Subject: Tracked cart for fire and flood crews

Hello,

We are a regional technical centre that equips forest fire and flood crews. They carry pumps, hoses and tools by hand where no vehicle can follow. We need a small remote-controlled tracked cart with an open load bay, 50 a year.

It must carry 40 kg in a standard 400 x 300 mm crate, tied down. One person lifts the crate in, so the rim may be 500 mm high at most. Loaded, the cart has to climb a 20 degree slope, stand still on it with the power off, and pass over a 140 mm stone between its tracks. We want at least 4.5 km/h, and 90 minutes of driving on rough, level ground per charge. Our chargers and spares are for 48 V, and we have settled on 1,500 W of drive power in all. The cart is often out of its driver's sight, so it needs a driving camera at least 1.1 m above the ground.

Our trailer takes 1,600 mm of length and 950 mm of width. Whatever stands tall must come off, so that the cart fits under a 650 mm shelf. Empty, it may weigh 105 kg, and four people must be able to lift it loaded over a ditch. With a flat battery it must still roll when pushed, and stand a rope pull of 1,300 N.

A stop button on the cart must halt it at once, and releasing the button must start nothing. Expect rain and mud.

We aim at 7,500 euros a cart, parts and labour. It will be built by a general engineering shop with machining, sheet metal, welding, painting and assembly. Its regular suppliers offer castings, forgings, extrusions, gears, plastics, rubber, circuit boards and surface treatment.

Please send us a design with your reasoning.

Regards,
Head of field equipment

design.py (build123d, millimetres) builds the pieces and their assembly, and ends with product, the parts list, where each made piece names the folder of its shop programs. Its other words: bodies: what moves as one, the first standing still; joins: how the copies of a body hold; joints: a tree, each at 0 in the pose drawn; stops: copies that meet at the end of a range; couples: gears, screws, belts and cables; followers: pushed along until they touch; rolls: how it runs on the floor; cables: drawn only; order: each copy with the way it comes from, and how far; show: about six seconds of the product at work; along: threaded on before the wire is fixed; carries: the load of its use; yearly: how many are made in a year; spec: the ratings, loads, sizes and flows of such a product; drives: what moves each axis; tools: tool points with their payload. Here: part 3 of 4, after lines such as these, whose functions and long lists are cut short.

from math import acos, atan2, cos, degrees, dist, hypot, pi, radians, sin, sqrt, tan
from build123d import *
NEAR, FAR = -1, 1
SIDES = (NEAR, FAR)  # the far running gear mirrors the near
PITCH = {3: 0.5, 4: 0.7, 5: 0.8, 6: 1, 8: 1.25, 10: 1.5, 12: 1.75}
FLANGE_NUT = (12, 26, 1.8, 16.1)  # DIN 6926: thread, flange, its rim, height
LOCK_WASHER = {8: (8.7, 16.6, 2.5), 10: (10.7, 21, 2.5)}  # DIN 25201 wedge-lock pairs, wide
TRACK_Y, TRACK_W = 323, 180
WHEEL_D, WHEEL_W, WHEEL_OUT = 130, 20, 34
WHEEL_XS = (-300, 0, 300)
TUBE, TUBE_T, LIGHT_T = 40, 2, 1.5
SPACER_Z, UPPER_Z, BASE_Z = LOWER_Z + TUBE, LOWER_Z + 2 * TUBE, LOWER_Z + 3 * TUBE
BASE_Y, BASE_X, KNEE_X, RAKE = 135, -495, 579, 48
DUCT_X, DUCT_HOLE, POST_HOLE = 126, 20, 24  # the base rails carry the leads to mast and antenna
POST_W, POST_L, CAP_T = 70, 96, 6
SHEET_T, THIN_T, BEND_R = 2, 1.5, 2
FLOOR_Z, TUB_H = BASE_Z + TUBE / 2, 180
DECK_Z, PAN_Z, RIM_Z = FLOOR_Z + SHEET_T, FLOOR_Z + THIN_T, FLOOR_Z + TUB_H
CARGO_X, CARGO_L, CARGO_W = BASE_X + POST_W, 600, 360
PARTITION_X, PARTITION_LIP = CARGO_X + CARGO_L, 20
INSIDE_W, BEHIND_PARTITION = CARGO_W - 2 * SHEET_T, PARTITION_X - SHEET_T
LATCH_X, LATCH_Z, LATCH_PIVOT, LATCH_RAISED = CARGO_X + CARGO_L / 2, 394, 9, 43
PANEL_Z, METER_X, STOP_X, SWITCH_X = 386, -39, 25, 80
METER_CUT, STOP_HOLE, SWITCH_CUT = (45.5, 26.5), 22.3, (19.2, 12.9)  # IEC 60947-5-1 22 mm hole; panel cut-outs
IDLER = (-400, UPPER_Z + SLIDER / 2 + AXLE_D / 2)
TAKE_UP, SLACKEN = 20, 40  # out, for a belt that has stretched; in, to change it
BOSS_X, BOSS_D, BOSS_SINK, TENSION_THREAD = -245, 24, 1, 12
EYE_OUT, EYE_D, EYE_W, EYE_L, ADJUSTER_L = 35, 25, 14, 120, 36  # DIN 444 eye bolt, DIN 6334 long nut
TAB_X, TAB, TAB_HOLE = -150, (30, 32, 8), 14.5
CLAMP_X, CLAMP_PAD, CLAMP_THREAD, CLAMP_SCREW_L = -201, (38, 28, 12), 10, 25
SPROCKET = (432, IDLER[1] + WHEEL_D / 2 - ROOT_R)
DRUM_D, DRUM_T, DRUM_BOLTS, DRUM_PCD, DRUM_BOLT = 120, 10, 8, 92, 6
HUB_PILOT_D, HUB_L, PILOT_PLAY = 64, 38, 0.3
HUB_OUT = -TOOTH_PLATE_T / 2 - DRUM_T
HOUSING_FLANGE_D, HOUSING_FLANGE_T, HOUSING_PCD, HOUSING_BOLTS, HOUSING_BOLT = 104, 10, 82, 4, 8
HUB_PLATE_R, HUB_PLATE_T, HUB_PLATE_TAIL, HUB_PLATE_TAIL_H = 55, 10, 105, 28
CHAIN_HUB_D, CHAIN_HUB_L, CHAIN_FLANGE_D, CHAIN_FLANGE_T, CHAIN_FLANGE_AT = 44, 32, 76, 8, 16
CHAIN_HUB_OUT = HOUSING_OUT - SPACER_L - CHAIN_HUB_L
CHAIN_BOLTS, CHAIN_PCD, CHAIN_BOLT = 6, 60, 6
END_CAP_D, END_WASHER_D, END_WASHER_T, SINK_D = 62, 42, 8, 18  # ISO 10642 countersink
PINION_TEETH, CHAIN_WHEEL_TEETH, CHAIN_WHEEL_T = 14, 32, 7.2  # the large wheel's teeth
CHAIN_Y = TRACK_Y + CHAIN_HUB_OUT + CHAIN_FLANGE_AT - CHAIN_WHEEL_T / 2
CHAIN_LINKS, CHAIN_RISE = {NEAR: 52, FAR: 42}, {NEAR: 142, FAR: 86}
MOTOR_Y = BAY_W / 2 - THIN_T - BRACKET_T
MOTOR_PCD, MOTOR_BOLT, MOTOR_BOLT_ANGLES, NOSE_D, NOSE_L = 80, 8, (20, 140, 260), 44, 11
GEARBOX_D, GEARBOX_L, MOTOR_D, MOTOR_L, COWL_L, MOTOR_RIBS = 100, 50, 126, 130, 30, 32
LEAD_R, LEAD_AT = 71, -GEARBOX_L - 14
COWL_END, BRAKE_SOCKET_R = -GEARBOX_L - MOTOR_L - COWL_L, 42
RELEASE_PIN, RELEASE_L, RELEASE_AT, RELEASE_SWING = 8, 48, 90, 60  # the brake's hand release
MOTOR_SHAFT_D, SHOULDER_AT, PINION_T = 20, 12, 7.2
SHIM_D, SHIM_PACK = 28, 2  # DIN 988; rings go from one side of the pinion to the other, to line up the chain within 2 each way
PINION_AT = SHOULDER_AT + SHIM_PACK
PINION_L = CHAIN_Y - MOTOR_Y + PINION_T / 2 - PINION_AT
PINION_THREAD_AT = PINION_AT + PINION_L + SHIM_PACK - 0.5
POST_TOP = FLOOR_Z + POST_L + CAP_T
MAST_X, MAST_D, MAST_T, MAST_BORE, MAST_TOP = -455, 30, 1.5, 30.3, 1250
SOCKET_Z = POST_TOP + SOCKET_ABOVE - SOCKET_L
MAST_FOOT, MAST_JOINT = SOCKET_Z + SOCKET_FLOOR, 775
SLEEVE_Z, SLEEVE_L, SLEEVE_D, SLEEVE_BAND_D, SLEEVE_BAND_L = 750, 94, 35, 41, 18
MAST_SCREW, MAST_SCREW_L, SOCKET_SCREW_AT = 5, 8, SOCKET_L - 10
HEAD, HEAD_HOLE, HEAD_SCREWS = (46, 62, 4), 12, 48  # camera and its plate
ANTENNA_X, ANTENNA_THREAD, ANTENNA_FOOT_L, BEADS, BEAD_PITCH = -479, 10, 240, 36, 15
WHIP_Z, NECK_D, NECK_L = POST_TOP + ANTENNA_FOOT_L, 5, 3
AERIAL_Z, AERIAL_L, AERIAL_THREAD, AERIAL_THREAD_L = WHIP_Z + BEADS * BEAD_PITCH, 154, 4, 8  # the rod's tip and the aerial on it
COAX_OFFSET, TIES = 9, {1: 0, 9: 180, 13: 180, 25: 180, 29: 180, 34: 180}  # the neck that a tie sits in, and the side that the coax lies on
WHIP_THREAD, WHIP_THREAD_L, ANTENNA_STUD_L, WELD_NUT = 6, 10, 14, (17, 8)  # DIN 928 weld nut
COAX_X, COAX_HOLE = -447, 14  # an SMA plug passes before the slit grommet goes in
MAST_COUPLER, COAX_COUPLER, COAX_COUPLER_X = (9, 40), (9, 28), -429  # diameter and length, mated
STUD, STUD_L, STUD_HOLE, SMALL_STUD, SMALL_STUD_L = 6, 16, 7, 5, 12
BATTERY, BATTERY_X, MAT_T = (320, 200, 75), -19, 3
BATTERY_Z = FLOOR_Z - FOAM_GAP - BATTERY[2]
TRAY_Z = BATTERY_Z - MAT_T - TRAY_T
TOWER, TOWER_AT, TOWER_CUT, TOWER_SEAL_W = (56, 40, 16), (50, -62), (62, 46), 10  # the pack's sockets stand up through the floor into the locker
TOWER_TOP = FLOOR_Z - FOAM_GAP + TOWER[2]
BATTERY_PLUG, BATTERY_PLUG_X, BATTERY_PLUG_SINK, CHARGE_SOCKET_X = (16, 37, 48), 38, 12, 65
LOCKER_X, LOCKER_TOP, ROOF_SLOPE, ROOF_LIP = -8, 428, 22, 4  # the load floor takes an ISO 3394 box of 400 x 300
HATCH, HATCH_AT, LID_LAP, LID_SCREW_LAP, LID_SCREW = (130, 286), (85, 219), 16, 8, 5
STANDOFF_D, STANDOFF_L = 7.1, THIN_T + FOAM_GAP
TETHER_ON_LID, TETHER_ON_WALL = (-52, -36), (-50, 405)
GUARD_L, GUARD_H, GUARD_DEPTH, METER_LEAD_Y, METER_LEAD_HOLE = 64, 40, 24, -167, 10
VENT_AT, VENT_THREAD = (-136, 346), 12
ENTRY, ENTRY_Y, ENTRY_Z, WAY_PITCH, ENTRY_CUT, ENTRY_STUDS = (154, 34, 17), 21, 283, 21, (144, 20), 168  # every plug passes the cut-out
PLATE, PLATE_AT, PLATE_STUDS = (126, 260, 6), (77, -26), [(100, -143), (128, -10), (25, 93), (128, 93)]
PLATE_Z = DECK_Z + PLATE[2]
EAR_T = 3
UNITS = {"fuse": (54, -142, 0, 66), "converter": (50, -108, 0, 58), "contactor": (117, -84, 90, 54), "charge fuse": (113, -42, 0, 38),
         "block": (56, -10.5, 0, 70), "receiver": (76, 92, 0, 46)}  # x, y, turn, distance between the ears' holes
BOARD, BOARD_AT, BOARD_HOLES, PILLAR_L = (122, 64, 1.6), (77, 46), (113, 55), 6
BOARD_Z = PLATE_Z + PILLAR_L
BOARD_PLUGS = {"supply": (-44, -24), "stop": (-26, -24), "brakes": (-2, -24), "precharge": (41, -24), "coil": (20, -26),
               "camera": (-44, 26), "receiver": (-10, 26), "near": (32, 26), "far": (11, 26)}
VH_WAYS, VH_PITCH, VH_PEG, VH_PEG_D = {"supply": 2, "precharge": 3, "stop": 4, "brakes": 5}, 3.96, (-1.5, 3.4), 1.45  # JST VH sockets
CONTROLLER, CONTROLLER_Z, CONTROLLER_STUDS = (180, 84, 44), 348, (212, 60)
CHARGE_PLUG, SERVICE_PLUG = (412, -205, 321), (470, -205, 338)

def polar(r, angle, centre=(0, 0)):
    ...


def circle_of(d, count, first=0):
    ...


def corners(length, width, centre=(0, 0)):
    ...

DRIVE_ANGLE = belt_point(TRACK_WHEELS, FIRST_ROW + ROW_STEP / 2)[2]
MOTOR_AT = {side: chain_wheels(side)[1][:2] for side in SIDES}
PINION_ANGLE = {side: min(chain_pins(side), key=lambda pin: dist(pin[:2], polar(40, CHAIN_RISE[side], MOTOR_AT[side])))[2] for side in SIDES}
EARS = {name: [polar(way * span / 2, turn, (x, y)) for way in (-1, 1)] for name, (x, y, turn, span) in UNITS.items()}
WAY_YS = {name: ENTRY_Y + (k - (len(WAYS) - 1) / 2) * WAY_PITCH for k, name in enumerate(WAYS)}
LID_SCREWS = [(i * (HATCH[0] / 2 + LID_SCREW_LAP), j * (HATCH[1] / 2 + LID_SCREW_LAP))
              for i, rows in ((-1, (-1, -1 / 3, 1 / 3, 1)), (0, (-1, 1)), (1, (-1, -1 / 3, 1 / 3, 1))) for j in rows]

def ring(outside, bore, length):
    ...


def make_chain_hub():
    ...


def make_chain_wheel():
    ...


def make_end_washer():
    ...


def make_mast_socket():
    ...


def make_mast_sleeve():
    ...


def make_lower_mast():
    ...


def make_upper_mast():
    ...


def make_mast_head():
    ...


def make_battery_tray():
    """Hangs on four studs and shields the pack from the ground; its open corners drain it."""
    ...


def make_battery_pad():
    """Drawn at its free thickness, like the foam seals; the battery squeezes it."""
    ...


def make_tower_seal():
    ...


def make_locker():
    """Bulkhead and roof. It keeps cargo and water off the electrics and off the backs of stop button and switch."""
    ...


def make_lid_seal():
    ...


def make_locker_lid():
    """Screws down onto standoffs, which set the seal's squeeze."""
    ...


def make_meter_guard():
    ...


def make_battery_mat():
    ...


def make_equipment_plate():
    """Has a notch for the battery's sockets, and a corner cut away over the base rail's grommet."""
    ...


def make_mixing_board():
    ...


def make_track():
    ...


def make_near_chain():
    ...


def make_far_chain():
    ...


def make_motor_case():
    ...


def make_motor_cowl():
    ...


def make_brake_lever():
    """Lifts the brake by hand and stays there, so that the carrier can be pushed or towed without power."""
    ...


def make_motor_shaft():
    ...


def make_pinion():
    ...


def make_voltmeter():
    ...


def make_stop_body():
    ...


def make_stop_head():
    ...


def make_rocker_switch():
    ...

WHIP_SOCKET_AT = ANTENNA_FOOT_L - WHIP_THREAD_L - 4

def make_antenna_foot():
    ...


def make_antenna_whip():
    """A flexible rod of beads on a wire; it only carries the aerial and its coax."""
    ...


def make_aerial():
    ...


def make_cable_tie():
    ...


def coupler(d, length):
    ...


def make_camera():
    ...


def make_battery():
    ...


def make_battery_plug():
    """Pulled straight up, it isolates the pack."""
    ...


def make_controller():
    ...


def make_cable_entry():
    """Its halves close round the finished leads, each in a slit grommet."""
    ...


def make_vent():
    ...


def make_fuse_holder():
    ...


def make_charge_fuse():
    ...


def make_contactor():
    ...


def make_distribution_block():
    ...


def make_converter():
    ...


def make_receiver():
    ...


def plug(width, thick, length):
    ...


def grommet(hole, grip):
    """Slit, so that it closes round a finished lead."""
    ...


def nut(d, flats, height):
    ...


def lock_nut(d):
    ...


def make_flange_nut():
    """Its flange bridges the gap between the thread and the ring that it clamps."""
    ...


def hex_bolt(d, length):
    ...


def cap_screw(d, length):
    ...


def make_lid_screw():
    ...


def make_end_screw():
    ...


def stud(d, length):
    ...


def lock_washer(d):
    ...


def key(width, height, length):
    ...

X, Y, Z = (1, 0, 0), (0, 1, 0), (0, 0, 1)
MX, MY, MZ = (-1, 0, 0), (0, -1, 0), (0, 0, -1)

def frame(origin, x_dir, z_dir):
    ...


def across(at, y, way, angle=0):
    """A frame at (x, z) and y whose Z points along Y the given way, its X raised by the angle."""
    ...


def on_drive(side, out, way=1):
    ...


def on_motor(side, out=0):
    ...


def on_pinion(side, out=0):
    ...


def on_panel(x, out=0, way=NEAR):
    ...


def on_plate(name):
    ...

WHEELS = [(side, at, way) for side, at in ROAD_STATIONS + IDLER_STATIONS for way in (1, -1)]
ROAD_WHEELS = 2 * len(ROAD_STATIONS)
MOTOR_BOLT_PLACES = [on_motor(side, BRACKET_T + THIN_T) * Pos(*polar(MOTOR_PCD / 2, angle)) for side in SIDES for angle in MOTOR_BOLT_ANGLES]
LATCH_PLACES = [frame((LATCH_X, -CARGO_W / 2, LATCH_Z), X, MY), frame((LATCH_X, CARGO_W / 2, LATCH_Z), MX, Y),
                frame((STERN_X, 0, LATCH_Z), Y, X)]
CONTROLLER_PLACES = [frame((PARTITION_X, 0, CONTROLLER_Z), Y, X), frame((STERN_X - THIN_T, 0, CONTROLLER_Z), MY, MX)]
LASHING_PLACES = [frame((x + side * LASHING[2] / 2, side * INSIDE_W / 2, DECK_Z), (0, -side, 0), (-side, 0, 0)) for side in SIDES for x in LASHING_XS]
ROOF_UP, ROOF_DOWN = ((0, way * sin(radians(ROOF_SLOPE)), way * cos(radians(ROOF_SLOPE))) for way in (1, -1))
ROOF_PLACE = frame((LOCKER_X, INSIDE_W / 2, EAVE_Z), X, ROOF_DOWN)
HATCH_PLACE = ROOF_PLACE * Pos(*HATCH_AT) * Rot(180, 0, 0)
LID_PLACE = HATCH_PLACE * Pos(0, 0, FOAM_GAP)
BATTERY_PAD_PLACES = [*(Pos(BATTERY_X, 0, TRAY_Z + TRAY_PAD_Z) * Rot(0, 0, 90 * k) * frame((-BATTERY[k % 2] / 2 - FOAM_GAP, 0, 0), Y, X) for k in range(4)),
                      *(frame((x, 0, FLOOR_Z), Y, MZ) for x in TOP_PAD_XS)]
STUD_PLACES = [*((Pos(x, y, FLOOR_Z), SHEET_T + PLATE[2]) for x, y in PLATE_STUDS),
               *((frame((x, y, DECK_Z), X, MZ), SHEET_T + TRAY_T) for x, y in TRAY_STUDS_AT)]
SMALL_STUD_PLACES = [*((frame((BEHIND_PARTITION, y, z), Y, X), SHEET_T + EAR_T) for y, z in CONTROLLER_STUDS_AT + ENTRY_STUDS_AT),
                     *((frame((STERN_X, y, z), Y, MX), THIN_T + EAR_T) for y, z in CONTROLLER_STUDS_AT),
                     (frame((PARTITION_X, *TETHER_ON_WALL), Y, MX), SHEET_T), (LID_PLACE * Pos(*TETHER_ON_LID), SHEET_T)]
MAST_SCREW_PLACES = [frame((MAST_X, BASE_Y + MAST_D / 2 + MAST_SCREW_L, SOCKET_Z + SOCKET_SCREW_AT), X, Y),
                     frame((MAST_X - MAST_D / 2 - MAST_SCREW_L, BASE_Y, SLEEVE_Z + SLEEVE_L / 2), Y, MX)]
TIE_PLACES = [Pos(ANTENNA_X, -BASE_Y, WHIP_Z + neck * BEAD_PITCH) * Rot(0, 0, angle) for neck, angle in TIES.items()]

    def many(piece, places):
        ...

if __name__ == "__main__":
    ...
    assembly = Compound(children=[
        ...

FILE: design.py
        *many(make_chain_hub(), [on_drive(side, CHAIN_HUB_OUT) for side in SIDES]),  # Chain hub
        *many(make_chain_wheel(), [on_drive(side, CHAIN_HUB_OUT + CHAIN_FLANGE_AT, -1) for side in SIDES]),  # Chain wheel
        *many(hex_bolt(CHAIN_BOLT, 16), [on_drive(side, CHAIN_HUB_OUT + CHAIN_FLANGE_AT - CHAIN_WHEEL_T, -1) * Pos(*at) for side in SIDES for at in circle_of(CHAIN_PCD, CHAIN_BOLTS, 30)]),  # Chain wheel bolt
        *many(make_end_washer(), [on_drive(side, CHAIN_HUB_OUT, -1) for side in SIDES]),  # End washer
        *many(make_end_screw(), [on_drive(side, out + way * END_WASHER_T, way) for side in SIDES for out, way in ((CHAIN_HUB_OUT, -1), (HUB_OUT + HUB_L, 1))]),  # End screw
        *many(make_track(), [Pos(0, side * TRACK_Y, 0) for side in SIDES]),  # Track
        across(SPROCKET, -CHAIN_Y, NEAR) * make_near_chain(),  # Near chain-1
        across(SPROCKET, CHAIN_Y, NEAR) * make_far_chain(),  # Far chain-1

        *many(make_motor_case(), [on_motor(side) for side in SIDES]),  # Motor case
        *many(make_motor_cowl(), [on_motor(side, -GEARBOX_L - MOTOR_L) for side in SIDES]),  # Motor cowl
        *many(make_brake_lever(), [on_motor(side, COWL_END) * Rot(0, 0, RELEASE_AT) for side in SIDES]),  # Brake lever
        *many(make_motor_shaft(), [on_pinion(side) for side in SIDES]),  # Motor shaft
        *many(lock_washer(MOTOR_BOLT), MOTOR_BOLT_PLACES),  # Motor washer
        *many(hex_bolt(MOTOR_BOLT, 20), [place * Pos(0, 0, LOCK_WASHER[MOTOR_BOLT][2]) for place in MOTOR_BOLT_PLACES]),  # Motor bolt
        *many(key(6, 6, 14), [on_pinion(side, PINION_AT + 9) * Pos(MOTOR_SHAFT_D / 2 - 3.5, 0) for side in SIDES]),  # Pinion key
        *many(make_pinion(), [on_pinion(side, PINION_AT) for side in SIDES]),  # Pinion
        *many(ring(SHIM_D, MOTOR_SHAFT_D, SHIM_PACK), [on_pinion(side, at) for side in SIDES for at in (SHOULDER_AT, PINION_AT + PINION_L)]),  # Pinion shims
        *many(make_flange_nut(), [on_pinion(side, PINION_AT + PINION_L + SHIM_PACK) for side in SIDES]),  # Pinion nut

        Pos(MAST_X, BASE_Y, SOCKET_Z) * Rot(0, 0, -90) * make_mast_socket(),  # Mast socket-1
        Pos(MAST_X, BASE_Y, MAST_FOOT) * make_lower_mast(),  # Lower mast-1
        Pos(MAST_X, BASE_Y, SLEEVE_Z) * make_mast_sleeve(),  # Mast sleeve-1
        Pos(MAST_X, BASE_Y, MAST_JOINT) * make_upper_mast(),  # Upper mast-1
        *many(cap_screw(MAST_SCREW, MAST_SCREW_L), MAST_SCREW_PLACES),  # Mast screw
        Pos(MAST_X, BASE_Y, MAST_JOINT) * coupler(*MAST_COUPLER),  # Mast coupler-1
        Pos(MAST_X, BASE_Y, MAST_TOP) * make_mast_head(),  # Mast head-1
        Pos(MAST_X, BASE_Y, MAST_TOP + HEAD[2]) * make_camera(),  # Camera-1
        *many(cap_screw(4, 10), [frame((MAST_X, BASE_Y + way * HEAD_SCREWS / 2, MAST_TOP), X, MZ) for way in (-1, 1)]),  # Camera screw
        Pos(ANTENNA_X, -BASE_Y, POST_TOP) * make_antenna_foot(),  # Antenna foot-1
        Pos(ANTENNA_X, -BASE_Y, WHIP_Z) * make_antenna_whip(),  # Antenna whip-1
        Pos(ANTENNA_X, -BASE_Y, AERIAL_Z) * make_aerial(),  # Aerial-1
        *many(make_cable_tie(), TIE_PLACES),  # Cable tie
        frame((COAX_COUPLER_X, -BASE_Y, BASE_Z), Y, X) * coupler(*COAX_COUPLER),  # Coax coupler-1
        Pos(COAX_X, -BASE_Y, POST_TOP - CAP_T) * grommet(COAX_HOLE, CAP_T),  # Cap grommet-1
        *many(grommet(DUCT_HOLE, LIGHT_T + SHEET_T), [Pos(DUCT_X, side * BASE_Y, FLOOR_Z - LIGHT_T) for side in SIDES]),  # Rail grommet

        *many(stud(STUD, STUD_L), [place for place, _ in STUD_PLACES]),  # Stud
        *many(lock_nut(STUD), [place * Pos(0, 0, grip) for place, grip in STUD_PLACES]),  # Stud nut
        *many(stud(SMALL_STUD, SMALL_STUD_L), [place for place, _ in SMALL_STUD_PLACES]),  # Small stud
        *many(lock_nut(SMALL_STUD), [place * Pos(0, 0, grip) for place, grip in SMALL_STUD_PLACES]),  # Small nut
        Pos(BATTERY_X, 0, TRAY_Z) * make_battery_tray(),  # Battery tray-1
        Pos(BATTERY_X, 0, BATTERY_Z - MAT_T) * make_battery_mat(),  # Battery mat-1
        *many(make_battery_pad(), BATTERY_PAD_PLACES),  # Battery pad
        frame((*TOWER_AT, FLOOR_Z), X, MZ) * make_tower_seal(),  # Tower seal-1
        Pos(BATTERY_X, 0, BATTERY_Z) * make_battery(),  # Battery-1
        Pos(BATTERY_PLUG_X, TOWER_AT[1], TOWER_TOP - BATTERY_PLUG_SINK) * make_battery_plug(),  # Battery plug-1
        ROOF_PLACE * make_locker(),  # Locker-1
        *many(ring(STANDOFF_D, LID_SCREW, STANDOFF_L), [HATCH_PLACE * Pos(x, y, -THIN_T) for x, y in LID_SCREWS]),  # Lid standoff
        HATCH_PLACE * make_lid_seal(),  # Lid seal-1
        LID_PLACE * make_locker_lid(),  # Locker lid-1
        *many(make_lid_screw(), [LID_PLACE * Pos(x, y, SHEET_T) for x, y in LID_SCREWS]),  # Lid screw
        frame((LOCKER_X - GUARD_L, GUARD_DEPTH - INSIDE_W / 2, PANEL_Z), X, MY) * make_meter_guard(),  # Meter guard-1
        frame((LOCKER_X, METER_LEAD_Y, PANEL_Z), Y, X) * grommet(METER_LEAD_HOLE, THIN_T),  # Wall grommet-1
        frame((PARTITION_X, *VENT_AT), Y, X) * make_vent(),  # Vent-1
        frame((BEHIND_PARTITION, *VENT_AT), Y, MX) * nut(VENT_THREAD, 17, 5),  # Vent nut-1
        frame((PARTITION_X, ENTRY_Y, ENTRY_Z), Y, X) * make_cable_entry(),  # Cable entry-1
        Pos(*PLATE_AT, DECK_Z) * make_equipment_plate(),  # Equipment plate-1
        on_plate("fuse") * make_fuse_holder(),  # Fuse holder-1
        on_plate("charge fuse") * make_charge_fuse(),  # Charge fuse-1
        on_plate("contactor") * make_contactor(),  # Contactor-1
        on_plate("block") * make_distribution_block(),  # Distribution block-1
        on_plate("converter") * make_converter(),  # Converter-1
        on_plate("receiver") * make_receiver(),  # Receiver-1
        *many(cap_screw(4, 8), [Pos(x, y, PLATE_Z + EAR_T) for pair in EARS.values() for x, y in pair]),  # Unit screw
        *many(ring(6, 3.2, PILLAR_L), [Pos(x, y, PLATE_Z) for x, y in corners(*BOARD_HOLES, BOARD_AT)]),  # Board pillar
        Pos(*BOARD_AT, BOARD_Z) * make_mixing_board(),  # Mixing board-1
        *many(cap_screw(3, 12), [Pos(x, y, BOARD_Z + BOARD[2]) for x, y in corners(*BOARD_HOLES, BOARD_AT)]),  # Board screw
        *many(make_controller(), CONTROLLER_PLACES),  # Controller
        on_panel(METER_X) * make_voltmeter(),  # Voltmeter-1
        on_panel(STOP_X) * make_stop_body(),  # Stop body-1
        on_panel(STOP_X) * make_stop_head(),  # Stop head-1
        on_panel(STOP_X, -SHEET_T, FAR) * nut(22, 27, 5),  # Stop nut-1
        on_panel(SWITCH_X) * make_rocker_switch(),  # Power switch-1
        Pos(*CHARGE_PLUG) * plug(16, 9, 20),  # Charge plug-1
        Pos(*SERVICE_PLUG) * plug(22, 13, 42),  # Service plug-1
    ])


# ---------------------------------------------------------------- product

SAND, KHAKI, DARK, BLACK = "#b39556 paint", "#5e4e2c paint", "#3b3325 paint", "#1c1b19 paint"
S235, S355, C45, WEAR, ALU = "mild steel S235", "structural steel S355", "steel C45", "wear steel 450 HB", "aluminium 6061-T6"
SIDE_NAMES = ("near", "far")


def made(name, material, finish, **more):
    return {name: {"folder": name.lower().replace(" ", "_"), "material": material, "finish": finish, **more}}


def bought(name, what, finish=None, grams=None, **more):
    return {name: {"bought": what, **({"finish": finish} if finish else {}), **({"grams": grams} if grams else {}), **more}}


def thread(male, d, start, end, pitch=None):
    return {"male": male, "d": d, "pitch": pitch or PITCH[d], "from": list(start), "to": list(end)}


def tapped(d, points, start, end):
    return [thread(False, d, (x, y, start), (x, y, end)) for x, y in points]


def names(piece, first, count=1):
    return [f"{piece}-{k}" for k in range(first, first + count)]


def of_side(piece, n, count=1):
    """The copies of a piece that belong to side n: 1 is the near, 2 the far."""
    return names(piece, (n - 1) * count + 1, count)


# The motors' rating, gearing and brake
BRAKE_NM = 1.6
MOTOR = (f"brushless motor 48 V 750 W 3000 rpm with 6:1 planetary gearbox, Hall sensors and {BRAKE_NM} N m spring-applied brake, "
         "coil 12 V 12 W, with hand release")
TRACK = "rubber snowmobile track belt 180 x 2222, pitch 50.5, with steel clips"
LATCH, STOP = "weld-on toggle latch 100 mm", "emergency stop button 22 mm IP65, latching, two normally closed contacts, 48 V 6 A"
ANTENNA = "flexible bead antenna rod 780 mm with M10 foot and M4 tip"
PIECES = {}

for piece in (
    *(made(name, S235, DARK) for name in ("Base rail", "End tie", "Tow eye", "Tow gusset", "Front cross member", "Rear cross member", "Flange",
                                          "Slotted flange", "Post", "Mast cap", "Antenna cap", "Mast socket", "Mast sleeve", "Long strut", "End wall",
                                          "Rim strip", "End strip", "Drive arm", "Arm gusset", "Frame pad", "Clamp pad", "Slider boss")),
    *(made(name, S235, SAND) for name in ("Short strut", "Long handle", "Short handle", "Hinge barrel", "Lower rail", "Rail spacer", "Upper rail",
                                          "Tension tab", "Mast head")),
    *(made(name, S235, KHAKI) for name in ("Partition", "Near motor wall")),
    *(made(name, S235, BLACK) for name in ("Far motor wall", "Near motor bracket", "Far motor bracket", "Locker", "Meter guard", "Lashing eye")),
    made("Cargo shell", S355, KHAKI, inside=BLACK), made("Motor pan", S235, KHAKI, inside=BLACK),
    made("Locker lid", "aluminium 5052-H32", BLACK), made("Battery tray", "aluminium 5052-H32", DARK),
    made("Slider", S355, DARK), made("Lower mast", S355, SAND), made("Upper mast", S355, SAND),
    made("Hub plate", S235, DARK, threads=tapped(HOUSING_BOLT, circle_of(HOUSING_PCD, HOUSING_BOLTS, 45), HUB_PLATE_T, 0)),
    made("Slot bush", C45, "zinc steel"), made("Hub spacer", C45, "zinc steel"), made("End washer", C45, "zinc steel"), made("End cap", C45, SAND),
    made("Axle", S355, DARK), made("Drive shaft", C45, "blackened steel"), made("Chain hub", ALU, "aluminium"),
    made("Road wheel", "PA6-GF30", "#2b2925 plastic", folder="wheel"), made("Idler wheel", "PA6-GF30", "#7d6c45 plastic", folder="wheel"),
    made("Bearing sleeve", ALU, "black anodised aluminium"), made("Tyre", "rubber NR", "black rubber"),
    made("Bearing housing", ALU, "aluminium"), made("Sprocket hub", ALU, SAND), made("Support ring", ALU, SAND),
    made("Equipment plate", ALU, "aluminium"),
    made("Tooth plate", WEAR, SAND), made("Chain wheel", WEAR, KHAKI),
    made("Battery mat", "rubber EPDM", "black rubber"), made("Mixing board", "FR4", "green"),
    *(made(name, "foam", "black rubber") for name in ("Battery pad", "Tower seal", "Lid seal")),  # closed-cell EPDM
    bought("Track", TRACK, "#35322c rubber", 5000, material="rubber"),
    bought("Near chain", f"roller chain 08B-1, {CHAIN_LINKS[NEAR]} links", "#4d4328 paint", 460, material="steel"),
    bought("Far chain", f"roller chain 08B-1, {CHAIN_LINKS[FAR]} links", "#4d4328 paint", 370, material="steel"),
    bought("Motor case", MOTOR, "aluminium", 4130, material="aluminium",
           threads=tapped(MOTOR_BOLT, [polar(MOTOR_PCD / 2, angle) for angle in MOTOR_BOLT_ANGLES], 0, -16)),
    bought("Motor cowl", MOTOR, "black plastic", 650), bought("Brake lever", MOTOR, "blackened steel", 30, material="steel"),
    bought("Motor shaft", MOTOR, "steel", 220, material="steel", threads=[thread(True, 12, (0, 0, PINION_THREAD_AT), (0, 0, PINION_THREAD_AT + 19))]),
    bought("Pinion", f"hardened sprocket 08B-1, {PINION_TEETH} teeth, keyed bore 20", "#6b6248 paint", 170, material="steel"),
    bought("Pinion shims", "shim rings DIN 988 20x28, pack of 4 x 0.5", "steel", 5, material="steel"), bought("Dowel", "ISO2338 8x20"),
    bought("Pinion key", "parallel key DIN 6885 A 6x6x14", "steel", 4, material="steel"),
    bought("Hub key", "parallel key DIN 6885 A 8x7x25", "steel", 10, material="steel"),
    bought("Wheel bearing inner", "BEARING 6004"), bought("Wheel bearing outer", "BEARING 6004"),
    bought("Drive bearing inner", "BEARING 6005"), bought("Drive bearing outer", "BEARING 6005"),
    bought("Circlip", "internal circlip DIN 472 42x1.75", "blackened steel", 5, material="spring steel", flexible=True),
    bought("Eye bolt", "eye bolt DIN 444 LB M12x120", "blackened steel", 120, material="steel",
           threads=[thread(True, TENSION_THREAD, (EYE_D / 2, 0, 0), (EYE_L, 0, 0))]),
    bought("Tension nut", "long nut DIN 6334 M12x36", "#8a7650 paint", 58, material="steel", threads=tapped(TENSION_THREAD, [(0, 0)], 0, ADJUSTER_L)),
    bought("Boss bolt", "ISO4017 M12x45", "blackened steel"), bought("Clamp screw", "ISO4017 M10x25", "blackened steel"),
    bought("Clamp nut", "ISO4035 M10", "blackened steel"), bought("Jam nut", "ISO4035 M12", "blackened steel"),
    bought("Antenna nut", "weld nut DIN 928 M10", DARK, 12, material="steel", threads=tapped(ANTENNA_THREAD, [(0, 0)], 0, -WELD_NUT[1])),
    bought("Flange bolt", "ISO4017 M10x20"), bought("Flange washer", "wedge-lock washer pair DIN 25201 M10", "zinc steel", 5, material="steel"),
    *(bought(name, "flanged lock nut DIN 6926 M12", "blackened steel", 22, material="steel", threads=tapped(FLANGE_NUT[0], [(0, 0)], 0, FLANGE_NUT[3]))
      for name in ("Axle nut", "Pinion nut")),
    bought("Housing screw", "ISO4762 M8x20"), bought("Sprocket bolt", "ISO4017 M6x30"), bought("Chain wheel bolt", "ISO4017 M6x16"),
    bought("End screw", "ISO10642 M8x20", "blackened steel"),
    bought("Motor bolt", "ISO4017 M8x20", "blackened steel"),
    bought("Motor washer", "wedge-lock washer pair DIN 25201 M8", "zinc steel", 3, material="steel"),
    bought("Mast screw", "ISO4762 M5x8"), bought("Camera screw", "ISO4762 M4x10"),
    bought("Stud", "STUD M6x16"), bought("Stud nut", "ISO7040 M6"), bought("Unit screw", "ISO4762 M4x8"), bought("Board screw", "ISO4762 M3x12"),
    bought("Small stud", "STUD M5x12"), bought("Small nut", "ISO7040 M5"),
    bought("Lid standoff", "STANDOFF M5x5"), bought("Lid screw", "ISO7380 M5x8"),
    bought("Board pillar", "nylon spacer 6 x 3.2 x 6", "white plastic", 0.2, material="PA6"),
    bought("Cable entry", "split cable entry frame IP65 with gasket and seven slit grommets", "black plastic", 70, material="PA6"),
    bought("Vent", "membrane vent plug M12x1.5 IP67", "black plastic", 3, material="PA6", threads=[thread(True, VENT_THREAD, (0, 0, 0), (0, 0, -10), 1.5)]),
    bought("Vent nut", "gland lock nut M12x1.5", "grey plastic", 1, material="PA6", threads=[thread(False, VENT_THREAD, (0, 0, 0), (0, 0, 5), 1.5)]),
    bought("Cap grommet", "slit grommet 14 x 4, grip 6", "black rubber", 2, material="rubber"),
    bought("Rail grommet", "slit grommet 20 x 4, grip 3.5", "black rubber", 3, material="rubber"),
    bought("Wall grommet", "slit grommet 10 x 4, grip 1.5", "black rubber", 1, material="rubber"),
    bought("Rail plug", "ribbed end plug for tube 40 x 40 x 1.5", "black plastic", 8, material="HDPE"),
    bought("Cable tie", "cable tie 2.5 x 100, UV-proof", "black plastic", 0.2, material="PA6", flexible=True),
    bought("Mast coupler", "miniature two-pole plug and socket, IP67", "black plastic", 5), bought("Coax coupler", "SMA plug and socket", "brass", 6),
    bought("Latch base", LATCH, SAND, 45, material="steel"), bought("Latch lever", LATCH, "#c4a867 paint", 65, material="steel"),
    bought("Antenna foot", ANTENNA, "#948b76 paint", 110, material="aluminium",
           threads=[thread(True, ANTENNA_THREAD, (0, 0, 0), (0, 0, -ANTENNA_STUD_L)),
                    *tapped(WHIP_THREAD, [(0, 0)], ANTENNA_FOOT_L, WHIP_SOCKET_AT)]),
    bought("Antenna whip", ANTENNA, "#26242a paint", 120, material="aluminium",
           threads=[thread(True, WHIP_THREAD, (0, 0, 0), (0, 0, -WHIP_THREAD_L)),
                    thread(True, AERIAL_THREAD, (0, 0, BEADS * BEAD_PITCH), (0, 0, BEADS * BEAD_PITCH + AERIAL_THREAD_L))]),
    bought("Aerial", "sleeve dipole antenna 868 MHz with SMA socket and insulating M4 foot", "black plastic", 20,
           threads=tapped(AERIAL_THREAD, [(0, 0)], 0, AERIAL_THREAD_L + 2)),
    bought("Camera", "driving camera with video transmitter 12 V 4 W", "black plastic", 140,
           threads=tapped(4, [(0, way * HEAD_SCREWS / 2) for way in (-1, 1)], 0, 8)),
    bought("Battery", "LiFePO4 battery 48 V 20 Ah IP67 with protection board and thermistor, 80 A, and a one-way charging port", "black plastic", 9000),
    bought("Battery plug", "keyed two-pole battery plug 120 A", "grey plastic", 45),
    bought("Controller", "sealed reversible brushless motor controller 48 V 35 A with ramped electric braking and an enable input", "aluminium", 720,
           material="aluminium"),
    bought("Fuse holder", "fuse holder 58 V with 80 A main fuse, fused 3 A tap and terminal boots", "black plastic", 60),
    bought("Charge fuse", "blade fuse holder 58 V with 15 A fuse", "black plastic", 15),
    bought("Contactor", "contactor 48 V 100 A with terminal boots, coil 12 V 4 W", "black plastic", 200),
    bought("Distribution block", "two-pole distribution block 48 V 100 A with two keyed outlets, each fused at 40 A", "black plastic", 130),
    bought("Converter", "DC converter 48 V to 12 V 5 A, short-circuit proof", "aluminium", 110),
    bought("Receiver", "radio control receiver 868 MHz 5 V with fail-safe", "black plastic", 15),
    bought("Voltmeter", "snap-in panel voltmeter 100 V, potted", "black plastic", 20, material="ABS"),
    bought("Stop body", STOP, "#8c8674 plastic", 35, threads=[thread(True, 22, (0, 0, 0), (0, 0, -16), 1)]),
    bought("Stop head", STOP, "#c0392b plastic", 8),
    bought("Stop nut", "panel nut M22x1", "zinc steel", 8, material="steel", threads=[thread(False, 22, (0, 0, 0), (0, 0, 5), 1)]),
    bought("Power switch", "snap-in rocker switch 60 V 6 A IP65", "black plastic", 5, material="PA6"),
    bought("Charge plug", "XT60 charging plug 60 A", "#e2bf3a plastic", 7), bought("Service plug", "six-pole service plug", "white plastic", 9),
):
    PIECES.update(piece)

WHEEL_COPIES = names("Road wheel", 1, ROAD_WHEELS) + names("Idler wheel", 1, len(WHEELS) - ROAD_WHEELS)
WHEEL_BODIES = [f"{SIDE_NAMES[side > 0]} {'outer' if way > 0 else 'inner'} " + ("idler" if at == IDLER else f"wheel {WHEEL_XS.index(at[0]) + 1}")
                for side, at, way in WHEELS]
BODIES, JOINS, JOINTS, STOPS, COUPLES, FOLLOWERS, DRIVES = {"hull": []}, [], [], [], [], [], []


def join(kind, first, *others):
    JOINS.extend([first, other, kind] for other in others)


def hinge(name, on, at, y):
    JOINTS.append({"name": name, "type": "hinge", "on": on, "moves": name, "at": [at[0], y, at[1]], "axis": list(Y)})


# All welds are MIG fillets. Those on sheet are stitched, but run unbroken round the locker, round the motor brackets' feet and along the rails under them.
# Each axle's weld runs unbroken along both its sides and round the tube's corners, so that it bears on the side walls.
# Studs and standoffs are self-clinching. Screws without a lock nut or lock washer are set with thread locker, which also seals the lid's.
join("weld", "End tie-1", "Tow eye-1", "Tow gusset-1")
join("weld", "Tow eye-1", "Tow gusset-1")
join("weld", "Cargo shell-1", "End wall-1", "Partition-1", "Motor pan-1", "Latch base-1", "Latch base-2", "Locker-1", "Meter guard-1",
     *names("Lashing eye", 1, len(LASHING_PLACES)))
join("weld", "Locker-1", "Partition-1", "Meter guard-1")
join("weld", "Motor pan-1", "End strip-1", "Latch base-3")
join("weld", "Mast cap-1", "Post-2", "Mast socket-1")
join("weld", "Antenna cap-1", "Post-1", "Antenna nut-1")
join("weld", "Lower mast-1", "Mast sleeve-1")
join("weld", "Upper mast-1", "Mast head-1")
join("press", "Cargo shell-1", *names("Stud", 1, len(STUD_PLACES)))
join("press", "Partition-1", *names("Small stud", 1, 6), "Small stud-11")
join("press", "Motor pan-1", *names("Small stud", 7, 4))
join("press", "Locker lid-1", "Small stud-12")
join("press", "Locker-1", *names("Lid standoff", 1, len(LID_SCREWS)))
join("snap", "Cargo shell-1", "Voltmeter-1", "Power switch-1")
join("glue", "Battery tray-1", "Battery mat-1", *names("Battery pad", 1, 4))
join("glue", "Cargo shell-1", "Tower seal-1", *names("Battery pad", 5, 2))
join("glue", "Locker-1", "Lid seal-1")
for tie in names("Cable tie", 1, len(TIES)):
    join("tie", tie, "Antenna whip-1")

for n, (side, name) in enumerate(zip(SIDES, SIDE_NAMES), 1):
    wall, bracket, chain_copy = (f"{name.title()} {piece}-1" for piece in ("motor wall", "motor bracket", "chain"))
    idler_wheels = ROAD_WHEELS + 2 * n - 1
    join("weld", f"Base rail-{n}", "End tie-1", "Front cross member-1", "Rear cross member-1", f"Post-{n}", f"Short strut-{n}", "Cargo shell-1",
         "Motor pan-1")
    join("weld", f"Long strut-{n}", f"Post-{n}", "Long handle-1")
    join("weld", f"Short strut-{n}", "Short handle-1")
    join("weld", f"Post-{n}", "End wall-1")
    join("weld", "Front cross member-1", f"Slotted flange-{n}")
    join("weld", "Rear cross member-1", f"Flange-{n}")
    join("weld", wall, "Motor pan-1", "Partition-1", bracket, f"Rim strip-{n}")
    join("weld", bracket, "Motor pan-1")
    join("weld", "Partition-1", f"Hinge barrel-{n}")
    join("weld", f"Lower rail-{n}", *of_side("Rail spacer", n, 2), *of_side("Axle", n, 3))
    join("weld", f"Upper rail-{n}", *of_side("Rail spacer", n, 2), f"Drive arm-{n}", f"Frame pad-{2 * n - 1}", f"Tension tab-{n}", f"Clamp pad-{n}")
    join("weld", f"Drive arm-{n}", f"Frame pad-{2 * n}", f"Hub plate-{n}", f"Arm gusset-{n}")
    join("weld", f"Hub plate-{n}", f"Arm gusset-{n}")
    join("weld", f"Slider-{n}", f"Slider boss-{n}", f"Axle-{6 + n}")
    join("press", f"Base rail-{n}", f"Rail plug-{n}")
    for pad, dowel in zip(of_side("Frame pad", n, 2), of_side("Dowel", n, 2)):
        join("press", pad, dowel)
    join("press", f"Drive shaft-{n}", *of_side("Drive bearing inner", n, 2))
    join("press", f"Bearing housing-{n}", *of_side("Drive bearing outer", n, 2))

    BODIES[f"{name} sprocket"] = [copy for piece, count in (("Drive shaft", 1), ("Drive bearing inner", 2), ("Hub spacer", 2), ("Hub key", 2),
                                                            ("Sprocket hub", 1), ("Tooth plate", 1), ("Support ring", 1),
                                                            ("Sprocket bolt", DRUM_BOLTS), ("End cap", 1), ("Chain hub", 1), ("Chain wheel", 1),
                                                            ("Chain wheel bolt", CHAIN_BOLTS), ("End washer", 1), ("End screw", 2))
                                  for copy in of_side(piece, n, count)]
    BODIES[f"{name} motor"] = [f"{piece}-{n}" for piece in ("Motor shaft", "Pinion key", "Pinion", "Pinion nut")] + of_side("Pinion shims", n, 2)
    BODIES[f"{name} brake release"] = [f"Brake lever-{n}"]
    BODIES[f"{name} slider"] = [*(f"{piece}-{n}" for piece in ("Slider", "Slider boss", "Slot bush", "Eye bolt", "Boss bolt")), f"Axle-{6 + n}",
                                *(copy for piece in ("Wheel bearing inner", "Axle nut") for copy in names(piece, idler_wheels, 2))]
    # The jam nut and the clamp nut are slackened first and tightened last; here each turns with what it locks
    BODIES[f"{name} tension nut"], BODIES[f"{name} clamp"] = [f"Tension nut-{n}", f"Jam nut-{n}"], [f"Clamp screw-{n}", f"Clamp nut-{n}"]
    hinge(f"{name} sprocket", "hull", SPROCKET, side * TRACK_Y)
    # To set its chain the motor slides 4 each way in its slots and is bolted fast; here it stands in the middle
    hinge(f"{name} motor", "hull", MOTOR_AT[side], side * MOTOR_Y)
    turn = 360 / PITCH[TENSION_THREAD]
    JOINTS += [
        {"name": f"{name} brake release", "type": "hinge", "on": "hull", "moves": f"{name} brake release", "at": list(on_motor(side, COWL_END).position),
         "axis": [0, -side, 0], "range": [0, RELEASE_SWING], "holds_by": [f"Brake lever-{n}", f"Motor cowl-{n}"]},
        # The clamp is set at 5 N m. It screws right out; its range here is the turn that frees the slider
        {"name": f"{name} clamp", "type": "screw", "on": "hull", "moves": f"{name} clamp", "at": [CLAMP_X, side * TRACK_Y, UPPER_Z], "axis": list(Z),
         "pitch": PITCH[CLAMP_THREAD], "range": [0, 360]},
        {"name": f"{name} tension", "type": "slide", "on": "hull", "moves": f"{name} slider", "at": [BOSS_X, side * TRACK_Y, UPPER_Z],
         "axis": list(X), "range": [-TAKE_UP, SLACKEN],
         "after": {f"{name} clamp": 360}, "holds_by": [f"Clamp screw-{n}", f"Slider-{n}"]},
        {"name": f"{name} tension nut", "type": "screw", "on": f"{name} slider", "moves": f"{name} tension nut",
         "at": [TAB_X, side * (TRACK_Y + EYE_OUT), UPPER_Z], "axis": list(MX),
         "pitch": PITCH[TENSION_THREAD], "range": [-TAKE_UP * turn, SLACKEN * turn], "after": {f"{name} clamp": 360}}]
    STOPS += [{"joint": f"{name} tension", "at": at, "between": [f"Slot bush-{n}", f"Upper rail-{n}"]} for at in (-TAKE_UP, SLACKEN)]
    # The track's pull, not a spring or a weight, keeps the nut against its tab
    FOLLOWERS.append({"joint": f"{name} tension", "between": [f"Tension nut-{n}", f"Tension tab-{n}"], "toward": 1})
    COUPLES.append({"follows": f"{name} motor", "drive": f"{name} sprocket", "ratio": CHAIN_WHEEL_TEETH / PINION_TEETH,
                    "between": [f"Pinion-{n}", f"Chain wheel-{n}"], "belt": chain_copy})
    # 13.2 N m and 500 rpm at the gearbox on 18.5 A, then 14 to 32 teeth; the peak is at the controller's 35 A
    DRIVES.append({"joint": f"{name} sprocket", "by": [f"Motor case-{n}", f"Motor shaft-{n}"], "rated": 29, "peak": 54, "speed": 1310, "brake": True})

for k, ((side, at, way), name, wheel) in enumerate(zip(WHEELS, WHEEL_BODIES, WHEEL_COPIES), 1):
    n = SIDES.index(side) + 1
    BODIES[name] = [wheel, f"Bearing sleeve-{k}", f"Tyre-{k}", f"Wheel bearing outer-{k}", f"Circlip-{k}"]
    hinge(name, f"{SIDE_NAMES[n - 1]} slider" if at == IDLER else "hull", at, side * (TRACK_Y + way * (WHEEL_OUT + WHEEL_W / 2)))
    join("overmould", f"Tyre-{k}", wheel)
    join("overmould", wheel, f"Bearing sleeve-{k}")
    join("press", f"Bearing sleeve-{k}", f"Wheel bearing outer-{k}")
    join("snap", f"Circlip-{k}", f"Bearing sleeve-{k}")
    # The axle nut clamps the inner ring against its shoulder, and is tightened to 30 N m.
    COUPLES.append({"follows": name, "drive": f"{SIDE_NAMES[n - 1]} sprocket", "between": [f"Tyre-{k}", f"Tooth plate-{n}"], "belt": f"Track-{n}"})

# No lids are fitted, so the latches hold nothing; each lever stays where it is put by the friction of its rivet.
for k, (name, place) in enumerate(zip(("near latch", "far latch", "end latch"), LATCH_PLACES), 1):
    BODIES[name] = [f"Latch lever-{k}"]
    pivot = Plane(place * Pos(0, 0, LATCH_PIVOT))
    raised = LATCH_RAISED if name == "end latch" else 0
    JOINTS.append({"name": name, "type": "hinge", "on": "hull", "moves": name, "at": list(pivot.origin), "axis": list(-pivot.x_dir),
                   "range": [-raised, 120 - raised],
                   "holds_by": [f"Latch lever-{k}", f"Latch base-{k}"]})

BODIES["stop button"] = ["Stop head-1"]
JOINTS.append({"name": "stop button", "type": "slide", "on": "hull", "moves": "stop button", "at": [STOP_X, -CARGO_W / 2, PANEL_Z], "axis": list(Y),
               "range": [0, 4], "holds_by": ["Stop head-1", "Stop body-1"]})


def cable(d, colour, *points):
    return {"d": d, "finish": f"{colour} rubber", "through": [["hull", list(point[:3]), list(Vector(point[3]).normalized())] for point in points]}


def at_board(name, way, x=0):
    return (BOARD_AT[0] + BOARD_PLUGS[name][0] + x, BOARD_AT[1] + BOARD_PLUGS[name][1], BOARD_Z + BOARD[2], way)


def at_unit(name, x, y, z, way):
    return (UNITS[name][0] + x, UNITS[name][1] + y, PLATE_Z + z, way)


def at_battery(pole):
    return (BATTERY_PLUG_X, TOWER_AT[1] - 8 * pole, TOWER_TOP - BATTERY_PLUG_SINK + BATTERY_PLUG[2], Z)


def at_controller(side, socket):
    place = CONTROLLER_PLACES[SIDES.index(side)] * Pos(CONTROLLER[0] / 2 + 4, {"motor": -26, "signal": 0, "supply": 26}[socket], CONTROLLER[2] / 2)
    return (*place.position, (0, side, 0))


def at_motor(side):
    return (*(on_motor(side) * Pos(LEAD_R, 0, LEAD_AT)).position, (0, -side, 0))


def at_brake(side):
    return (*(on_motor(side, COWL_END - 6) * Pos(-BRAKE_SOCKET_R, 0)).position, (0, side, 0))


def at_switch(x, way):
    return (SWITCH_X + x, 17.1 - CARGO_W / 2, PANEL_Z, way)


def at_whip(neck, angle, lean=0):
    """A point of the coax beside the antenna rod, leaning so far round it."""
    return (*polar(COAX_OFFSET, angle, (ANTENNA_X, -BASE_Y)), WHIP_Z + neck * BEAD_PITCH, (*polar(lean, angle + 90), 1))


def through_entry(name):
    return (BEHIND_PARTITION - 2, WAY_YS[name], ENTRY_Z, X), (PARTITION_X + ENTRY[2] + 2, WAY_YS[name], ENTRY_Z, X)


def into_rail(side):
    y = side * BASE_Y
    return (DUCT_X, y, DECK_Z + 3, MZ), (DUCT_X, y, FLOOR_Z - 5, MZ), (DUCT_X - 15, y, BASE_Z, MX)


def slack(side, start=80, end=-360, waves=13):
    """Some 130 of spare length, laid in waves along a base rail."""
    return [(start + (end - start) * k / waves, side * BASE_Y + 12 * (-1) ** k, BASE_Z, MX) for k in range(waves + 1)]


ORANGE, FORK = "#e8572a", (454, -190, 388)
# 48 V, 70 A at most: battery plug, 80 A fuse, contactor, distribution block (10 mm2), then a 40 A fuse and 2 x 4 mm2 to each 35 A controller.
#   Each controller feeds its motor's three phases (4 mm2) and reads its Hall sensors through one orange lead.
# 48 V, 3 A: the fuse holder's tap, power switch, then voltmeter and converter (0.75 mm2), back to the block's minus.
#   The board's precharge relay is fed from the tap, ahead of the switch, so that the drive bus can't feed the converter round it.
#   Switched off or stopped, contactor and precharge relay are both open; pulling the battery plug isolates everything.
# 12 V, 5 A: converter to the mixing board (1 mm2), which feeds the camera (0.4 A) and, through the stop button and its own stop relay,
#   the contactor's coil (0.35 A), both brake coils (1 A each) and the controllers' enable inputs.
#   The button, or 0.2 s without a radio frame, drops all of these, and the brakes close. They stay off until the radio arms the carrier anew.
# 5 V, 0.2 A: the board's switching regulator (0.5 A) to the receiver. The board gives each controller throttle, reverse and electric braking.
# The lead over the side charges the battery (10 A, 1.5 mm2) through its one-way port and the 15 A fuse, so its plug is dead when no charger is on,
#   and reaches the protection board
CABLES = [
    # Drive supply
    cable(7, "red", at_battery(1), (38, -109, 339, (0, -1, -0.1)), at_unit("fuse", -16, 0, 40, MZ)),
    cable(7, "red", at_unit("fuse", 16, 0, 40, Z), (89, -114, 352, (0.6, 1, 0.2)), at_unit("contactor", -11, 0, 54, MZ)),
    cable(7, "red", at_unit("contactor", 11, 0, 54, Z), (102, -49, 350, (-0.7, 1, -0.5)), at_unit("block", 18, 0, 34, MZ)),
    cable(7, "black", at_battery(-1), (103, -53, 343, (1, 0.9, -0.4)), (65, 5, 332, (-1, -0.4, 0)), at_unit("block", -18, 0, 34, MZ)),
    cable(9, "black", at_unit("block", 32, WAY_PITCH / 2, ENTRY_Z - PLATE_Z, X), *through_entry("near supply"), (237, 42, 287, (0.3, 1, 0.2)),
          (253, 131, 310, (-0.2, 1, 0.7)), (220, 137, 361, (-0.8, -1, 0.7)), at_controller(NEAR, "supply")),
    cable(9, "black", at_unit("block", 32, -WAY_PITCH / 2, ENTRY_Z - PLATE_Z, X), *through_entry("far supply"), (292, -41, 273, (1, -0.3, 0)),
          (382, -78, 280, (1, -0.5, 0.3)), (491, -121, 336, (1, -0.9, 0.5)), at_controller(FAR, "supply")),
    # Motors, brakes and commands
    cable(11, ORANGE, at_motor(NEAR), (360, -1, 333, (0.1, 1, 0.5)), (355, 60, 376, (-0.4, 0.7, 1)), (318, 84, 398, (-1, 0.5, -0.1)),
          (272, 121, 353, (-0.8, 1, -1)), (220, 132, 328, (-1, -0.5, -0.3)), at_controller(NEAR, "motor")),
    cable(11, ORANGE, at_motor(FAR), (414, 38, 416, (-1, -0.8, -0.2)), (372, -20, 383, (-0.4, -1, -0.2)), (398, -94, 357, (1, -0.9, 0)),
          (494, -135, 361, (1, -0.8, -0.5)), at_controller(FAR, "motor")),
    cable(4, "black", at_board("brakes", Z, -6), (104, 41, 315, (1, 0.4, 0.2)), *through_entry("near brake"), (227, 75, 309, (0.8, 0.3, 1)),
          (250, 83, 359, (0.5, -0.5, 1)), at_brake(NEAR)),
    cable(4, "black", at_board("brakes", Z, 6), (94, 25, 304, (1, 0, 0.6)), (135, 22, 297, (1, -0.1, -0.3)), *through_entry("far brake"),
          (280, 18, 266, (1, -0.2, 0.2)), (368, -63, 273, (1, -0.5, 0.3)), (431, -81, 296, (0.5, 0.3, 1)), at_brake(FAR)),
    cable(5, "grey", at_board("near", Z), (125, 76, 295, (1, 0.2, 0.2)), *through_entry("near signal"), (221, 103, 307, (0.4, 0.6, 1)),
          (214, 115, 334, (-1, -0.1, 0.9)), at_controller(NEAR, "signal")),
    cable(5, "grey", at_board("far", Z), (113, 60, 299, (1, -0.3, 0)), *through_entry("far signal"), (293, 30, 269, (1, -0.3, 0)),
          (395, -19, 270, (1, -0.5, 0.1)), (503, -74, 298, (1, -0.7, 0.5)), (528, -112, 330, (1, -0.9, 0.5)), at_controller(FAR, "signal")),
    # Charging and service
    cable(6, "black", (CHARGE_SOCKET_X, TOWER_AT[1], TOWER_TOP + 8, Z), (73, -58, 314, (1, 0.5, 0.9)), (95, -48, 317, (1, 0.5, -0.5)),
          at_unit("charge fuse", -6, 0, 28, MZ)),
    cable(10, ORANGE, at_unit("charge fuse", 13, 0, ENTRY_Z - PLATE_Z, X), *through_entry("charge"), (289, -58, 272, (1, -0.3, 0.1)),
          (368, -104, 302, (0.5, -0.3, 1)), (388, -130, 418, (0.5, -0.3, 1)), (424, -156, 451, (1, -0.9, 0)), (*FORK, (0, -0.1, -1))),
    cable(5.5, "grey", (*FORK, (-0.4, -0.1, -1)), (*CHARGE_PLUG, (-0.2, 0, -1))),
    cable(6, "grey", (*FORK, (0.2, -0.1, -1)), (*SERVICE_PLUG, MZ)),
    # Controls
    cable(2.5, "red", at_unit("fuse", 0, 0, 32, Z), (67, -148, 362, (0.2, -0.3, 1)), at_switch(-2, MY)),
    cable(2.5, "red", at_switch(2, Y), (77, -134, 357, (-0.2, 0.6, -1)), at_unit("converter", 14, -15, 27, MZ)),
    cable(2.5, "black", at_unit("block", -18, -4, 34, (0, -1, 0.5)), (27, -52, 311, (-0.1, -1, 0.1)), (28, -103, 309, (0.1, -1, -0.2)),
          at_unit("converter", -14, -15, 27, MZ)),
    cable(4, "black", (METER_X + METER_CUT[0] / 2, METER_LEAD_Y, PANEL_Z, X), (LOCKER_X + 5, METER_LEAD_Y, PANEL_Z, X), (18, -154, 357, (0, 1, -0.8)),
          (40, -137, 332, (1, 0.1, -0.7)), at_unit("converter", 0, -15, 27, MZ)),
    cable(5.5, "black", at_unit("converter", 0, 15, 27, Z), (59, -57, 344, (0.1, 1, -0.3)), (40, -14, 328, (-0.3, 1, -0.5)), at_board("supply", MZ)),
    cable(5.5, "black", at_board("stop", Z), (60, -5, 328, (-0.6, -1, 0.4)), (36, -91, 371, (-0.3, -1, -0.1)),
          (STOP_X, 42 - CARGO_W / 2, PANEL_Z, MY)),
    cable(4, "black", at_board("coil", Z), (104, -10, 307, (0.2, -1, 0.8)), (114, -56, 330, (0.2, -1, 0)), at_unit("contactor", 0, 12, 45, MZ)),
    cable(2.5, "red", at_unit("fuse", 3, 5, 32, Z), (58, -118, 319, (0.1, 1, 0.2)), (72, -90, 324, (0.4, 1, 0.2)), (111, -14, 330, (-0.2, 0.4, -1)),
          at_board("precharge", MZ, -VH_PITCH)),
    cable(2.5, "red", at_board("precharge", Z, VH_PITCH), (105, 5, 309, (-0.9, -1, 0.3)), at_unit("block", 22, 0, 34, MX)),
    cable(4.5, "grey", at_unit("receiver", -8, 0, 19, Z), (45, 98, 315, (-1, -0.4, 0.4)), (42, 60, 308, (1, -0.4, -0.6)), at_board("receiver", MZ)),
    # Camera and radio; the spare length in the rails lets mast and coax be drawn out and unplugged
    cable(4, "black", at_board("camera", Z), (51, 89, 293, (1, 0.8, -0.2)), (98, 122, 285, (1, 0.6, -0.1)), *into_rail(FAR), *slack(FAR),
          (MAST_X + 18, BASE_Y, BASE_Z, MX), (MAST_X, BASE_Y, BASE_Z + 18, Z), (MAST_X, BASE_Y, MAST_JOINT, Z)),
    cable(4, "black", (MAST_X, BASE_Y, MAST_JOINT + MAST_COUPLER[1], Z), (MAST_X, BASE_Y, MAST_TOP + HEAD[2], Z)),
    cable(4, "black", at_unit("receiver", 8, 0, 22, Z), (102, 76, 311, (1, -1, 0.4)), (145, 7, 315, (0.3, -1, 0)), (147, -86, 304, (-0.2, -1, -0.4)),
          *into_rail(NEAR), *slack(NEAR), (COAX_COUPLER_X + COAX_COUPLER[1], -BASE_Y, BASE_Z, MX)),
    cable(4, "black", (COAX_COUPLER_X, -BASE_Y, BASE_Z, MX), (COAX_X, -BASE_Y, BASE_Z + 18, Z), (COAX_X, -BASE_Y, POST_TOP + 10, Z), at_whip(1, 0),
          at_whip(5, 90, 0.25), at_whip(9, 180), at_whip(13, 180), *(at_whip(13 + 3 * k, 180 + 90 * k, 0.3) for k in (1, 2, 3)), at_whip(25, 180),
          at_whip(BEADS, 180)),
    # The lid's tether
    cable(3, "black", (*(LID_PLACE * Pos(*TETHER_ON_LID, SHEET_T + 2) * Pos(-SMALL_STUD, 0)).position, MX), (-7, -60, 415, Z), (55, -60, 463, X),
          (130, -55, 426, (1, 0.1, -0.9)), (BEHIND_PARTITION - 2, TETHER_ON_WALL[0], TETHER_ON_WALL[1] + SMALL_STUD, (1, 0, -0.5))),
]


def put(copies, way=None, travel=60, **more):
    step = {"put": [copies] if isinstance(copies, str) else list(copies), **more}
    return {**step, "from": list(way), "travel": travel} if way else step


def group(name, steps, way=None, travel=60, **more):
    return [{"group": name, "steps": steps}, put(f"@{name}", way, travel, **more)]


def wheel_steps(k):
    side, _, way = WHEELS[k - 1]
    out = (0, side * way, 0)
    # The wheel is moulded round its sleeve, and the tyre is cured round the wheel
    build = [put(f"Bearing sleeve-{k}"), put(WHEEL_COPIES[k - 1], out, 30), put(f"Tyre-{k}", out, 30),
             put([f"Wheel bearing inner-{k}", f"Wheel bearing outer-{k}"], out, 30), put(f"Circlip-{k}", out, 15)]
    return [*group(WHEEL_BODIES[k - 1], build, out, 60), put(f"Axle nut-{k}", out, 30)]


def wheel_row(side, way):
    return [step for k, wheel in enumerate(WHEELS, 1) if (wheel[0], wheel[2]) == (side, way) for step in wheel_steps(k)]


def track_unit_steps(n):
    side, name = SIDES[n - 1], SIDE_NAMES[n - 1]
    out, inward = (0, side, 0), (0, -side, 0)

    def bearing(k):
        return [f"Drive bearing inner-{k}", f"Drive bearing outer-{k}"]

    key_way = (cos(radians(DRIVE_ANGLE)), 0, sin(radians(DRIVE_ANGLE)))
    return [
        put(f"Lower rail-{n}"), put(of_side("Axle", n, 3), MZ), put(of_side("Rail spacer", n, 2), Z), put(f"Upper rail-{n}", Z),
        put(f"Drive arm-{n}", inward),
        put([*of_side("Frame pad", n, 2), f"Hub plate-{n}"], inward), put(f"Arm gusset-{n}", out), put(f"Tension tab-{n}", out),
        put(f"Clamp pad-{n}", Z), put(of_side("Dowel", n, 2), inward, 20),
        *group(f"{name} slider tube", [put(f"Slider-{n}"), put(f"Slider boss-{n}", out), put(f"Axle-{6 + n}", Z)], MX, 170),
        put(f"Slot bush-{n}", out, 30),
        *group(f"{name} tension rod", [put(f"Eye bolt-{n}"), put(f"Jam nut-{n}", X, 70), put(f"Tension nut-{n}", X, 70)],
               path=[[-30, 0, 0], [0, side * 60, 0]]),
        put(f"Boss bolt-{n}", out), *group(f"{name} clamp bolt", [put(f"Clamp screw-{n}"), put(f"Clamp nut-{n}", MZ, 25)], Z, 30),
        *group(f"{name} bearing unit",
               [put(f"Drive shaft-{n}"), put(bearing(2 * n - 1), inward), put(f"Bearing housing-{n}", out, 160), put(bearing(2 * n), out)], inward,
               120),
        put(of_side("Housing screw", n, HOUSING_BOLTS), inward, 30), put(f"Hub spacer-{2 * n - 1}", inward), put(f"Hub spacer-{2 * n}", out),
        put(of_side("Hub key", n, 2), key_way, 12),
        *group(f"{name} track sprocket",
               [put(f"Sprocket hub-{n}"), put(f"Tooth plate-{n}", out), put(f"Support ring-{n}", out),
                put(of_side("Sprocket bolt", n, DRUM_BOLTS), out, 40)], out),
        put(f"End cap-{n}", out, 20), put(f"End screw-{2 * n}", out, 30),
        *group(f"{name} chain sprocket",
               [put(f"Chain hub-{n}"), put(f"Chain wheel-{n}", inward), put(of_side("Chain wheel bolt", n, CHAIN_BOLTS), inward, 25)], inward),
        put(f"End washer-{n}", inward, 20), put(f"End screw-{2 * n - 1}", inward, 30),
        *wheel_row(side, -1),
    ]


def motor_steps(n):
    side = SIDES[n - 1]
    out, key_way = (0, side, 0), (cos(radians(PINION_ANGLE[side])), 0, sin(radians(PINION_ANGLE[side])))
    return [put([f"Motor case-{n}", f"Motor cowl-{n}", f"Brake lever-{n}", f"Motor shaft-{n}"], path=[[0, -side * 62, 0], [0, 0, 200]]),
            put(of_side("Motor washer", n, 3), out, 15), put(of_side("Motor bolt", n, 3), out, 30),
            put(f"Pinion shims-{2 * n - 1}", out, 45), put(f"Pinion key-{n}", key_way, 10), put(f"Pinion-{n}", out, 45),
            put(f"Pinion shims-{2 * n}", out, 25), put(f"Pinion nut-{n}", out, 25)]


def latch(k, way):
    return put([f"Latch base-{k}", f"Latch lever-{k}"], way, 40)


def wall_steps(n):
    return group(f"{SIDE_NAMES[n - 1]} wall",
                 [put(f"{SIDE_NAMES[n - 1].title()} motor wall-1"), put(f"{SIDE_NAMES[n - 1].title()} motor bracket-1", (0, -SIDES[n - 1], 0)),
                  put(f"Rim strip-{n}", (0, SIDES[n - 1], 0))], (0, SIDES[n - 1], 0))


ORDER = [
    put(["Front cross member-1", "Rear cross member-1"]), put(["Slotted flange-1", "Flange-1"], MY), put(["Slotted flange-2", "Flange-2"], Y),
    put(names("Base rail", 1, 2), Z), put("End tie-1", Z), put("Tow eye-1", X), put("Tow gusset-1", X),
    put(names("Short strut", 1, 2), X), put("Short handle-1", (1, 0, 1)), put(names("Post", 1, 2), Z), put("Mast cap-1", Z),
    *group("antenna base", [put("Antenna cap-1"), put("Antenna nut-1", MZ, 20)], Z), put("Mast socket-1", Z),
    put(names("Long strut", 1, 2), MX), put("Long handle-1", (-1, 0, 1)),
    *group("tub", [put("Cargo shell-1"), put(names("Stud", 1, 4), MZ, 25), put(names("Stud", 5, 4), Z, 200),
                   put(names("Lashing eye", 1, len(LASHING_PLACES)), Z, 200), put("End wall-1", Z, 200),
                   *group("studded partition", [put("Partition-1"), put(names("Small stud", 1, 6), MX, 20), put("Small stud-11", X, 20)], Z, 200),
                   *group("locker", [put("Locker-1"), put(names("Lid standoff", 1, len(LID_SCREWS)), ROOF_DOWN, 10)], path=[[-25, 0, 0], [0, 0, 200]]),
                   put("Meter guard-1", Z, 100),
                   *group("studded pan", [put("Motor pan-1"), put(names("Small stud", 7, 4), X, 20)], X),
                   *wall_steps(1), *wall_steps(2), put("End strip-1", X), put(names("Hinge barrel", 1, 2), Z, 30), latch(1, MY), latch(2, Y),
                   latch(3, X)], Z, 320),
    put("Cap grommet-1", Z, 15), put("Wall grommet-1", path=[[15, 0, 0], [40, 40, 0], [0, 0, 100]]),
    put("Rail grommet-1", Z, 200), put("Rail grommet-2", path=[[0, 0, 12], [0, -60, 0], [0, 0, 200]]),
    put("Coax coupler-1", MX, 100), put(names("Rail plug", 1, 2), MX, 20),
    put("Vent-1", path=[[25, 0, 0], [0, 22, 0], [0, 0, 150]]), put("Vent nut-1", path=[[-60, 0, 0], [0, 0, 150]]),
    put("Cable entry-1", path=[[15, 0, 0], [0, 0, 200]]), put(names("Small nut", 5, 2), X, 15),
    put("Controller-1", path=[[15, 0, 0], [0, 0, 160]]), put(names("Small nut", 1, 4), X, 15),
    put("Controller-2", path=[[-15, 0, 0], [0, 0, 160]]), put(names("Small nut", 7, 4), MX, 15),
    *motor_steps(1), *motor_steps(2),
    *(step for n, (side, name) in enumerate(zip(SIDES, SIDE_NAMES), 1) for step in (
        *group(f"{name} track unit", track_unit_steps(n), (0, side, 0), 250), put(of_side("Flange washer", n, 4), (0, -side, 0), 15),
        put(of_side("Flange bolt", n, 4), (0, -side, 0), 25),
        # The chain is laid round and closed by its link. The endless track goes on from the side before the outer wheels, with the idler
        # drawn in: that frees 60 of belt, and lifting its guides over the sprocket takes 41
        put(f"{name.title()} chain-1", in_place="wound"), put(f"Track-{n}", in_place="wound"), *wheel_row(side, 1))),
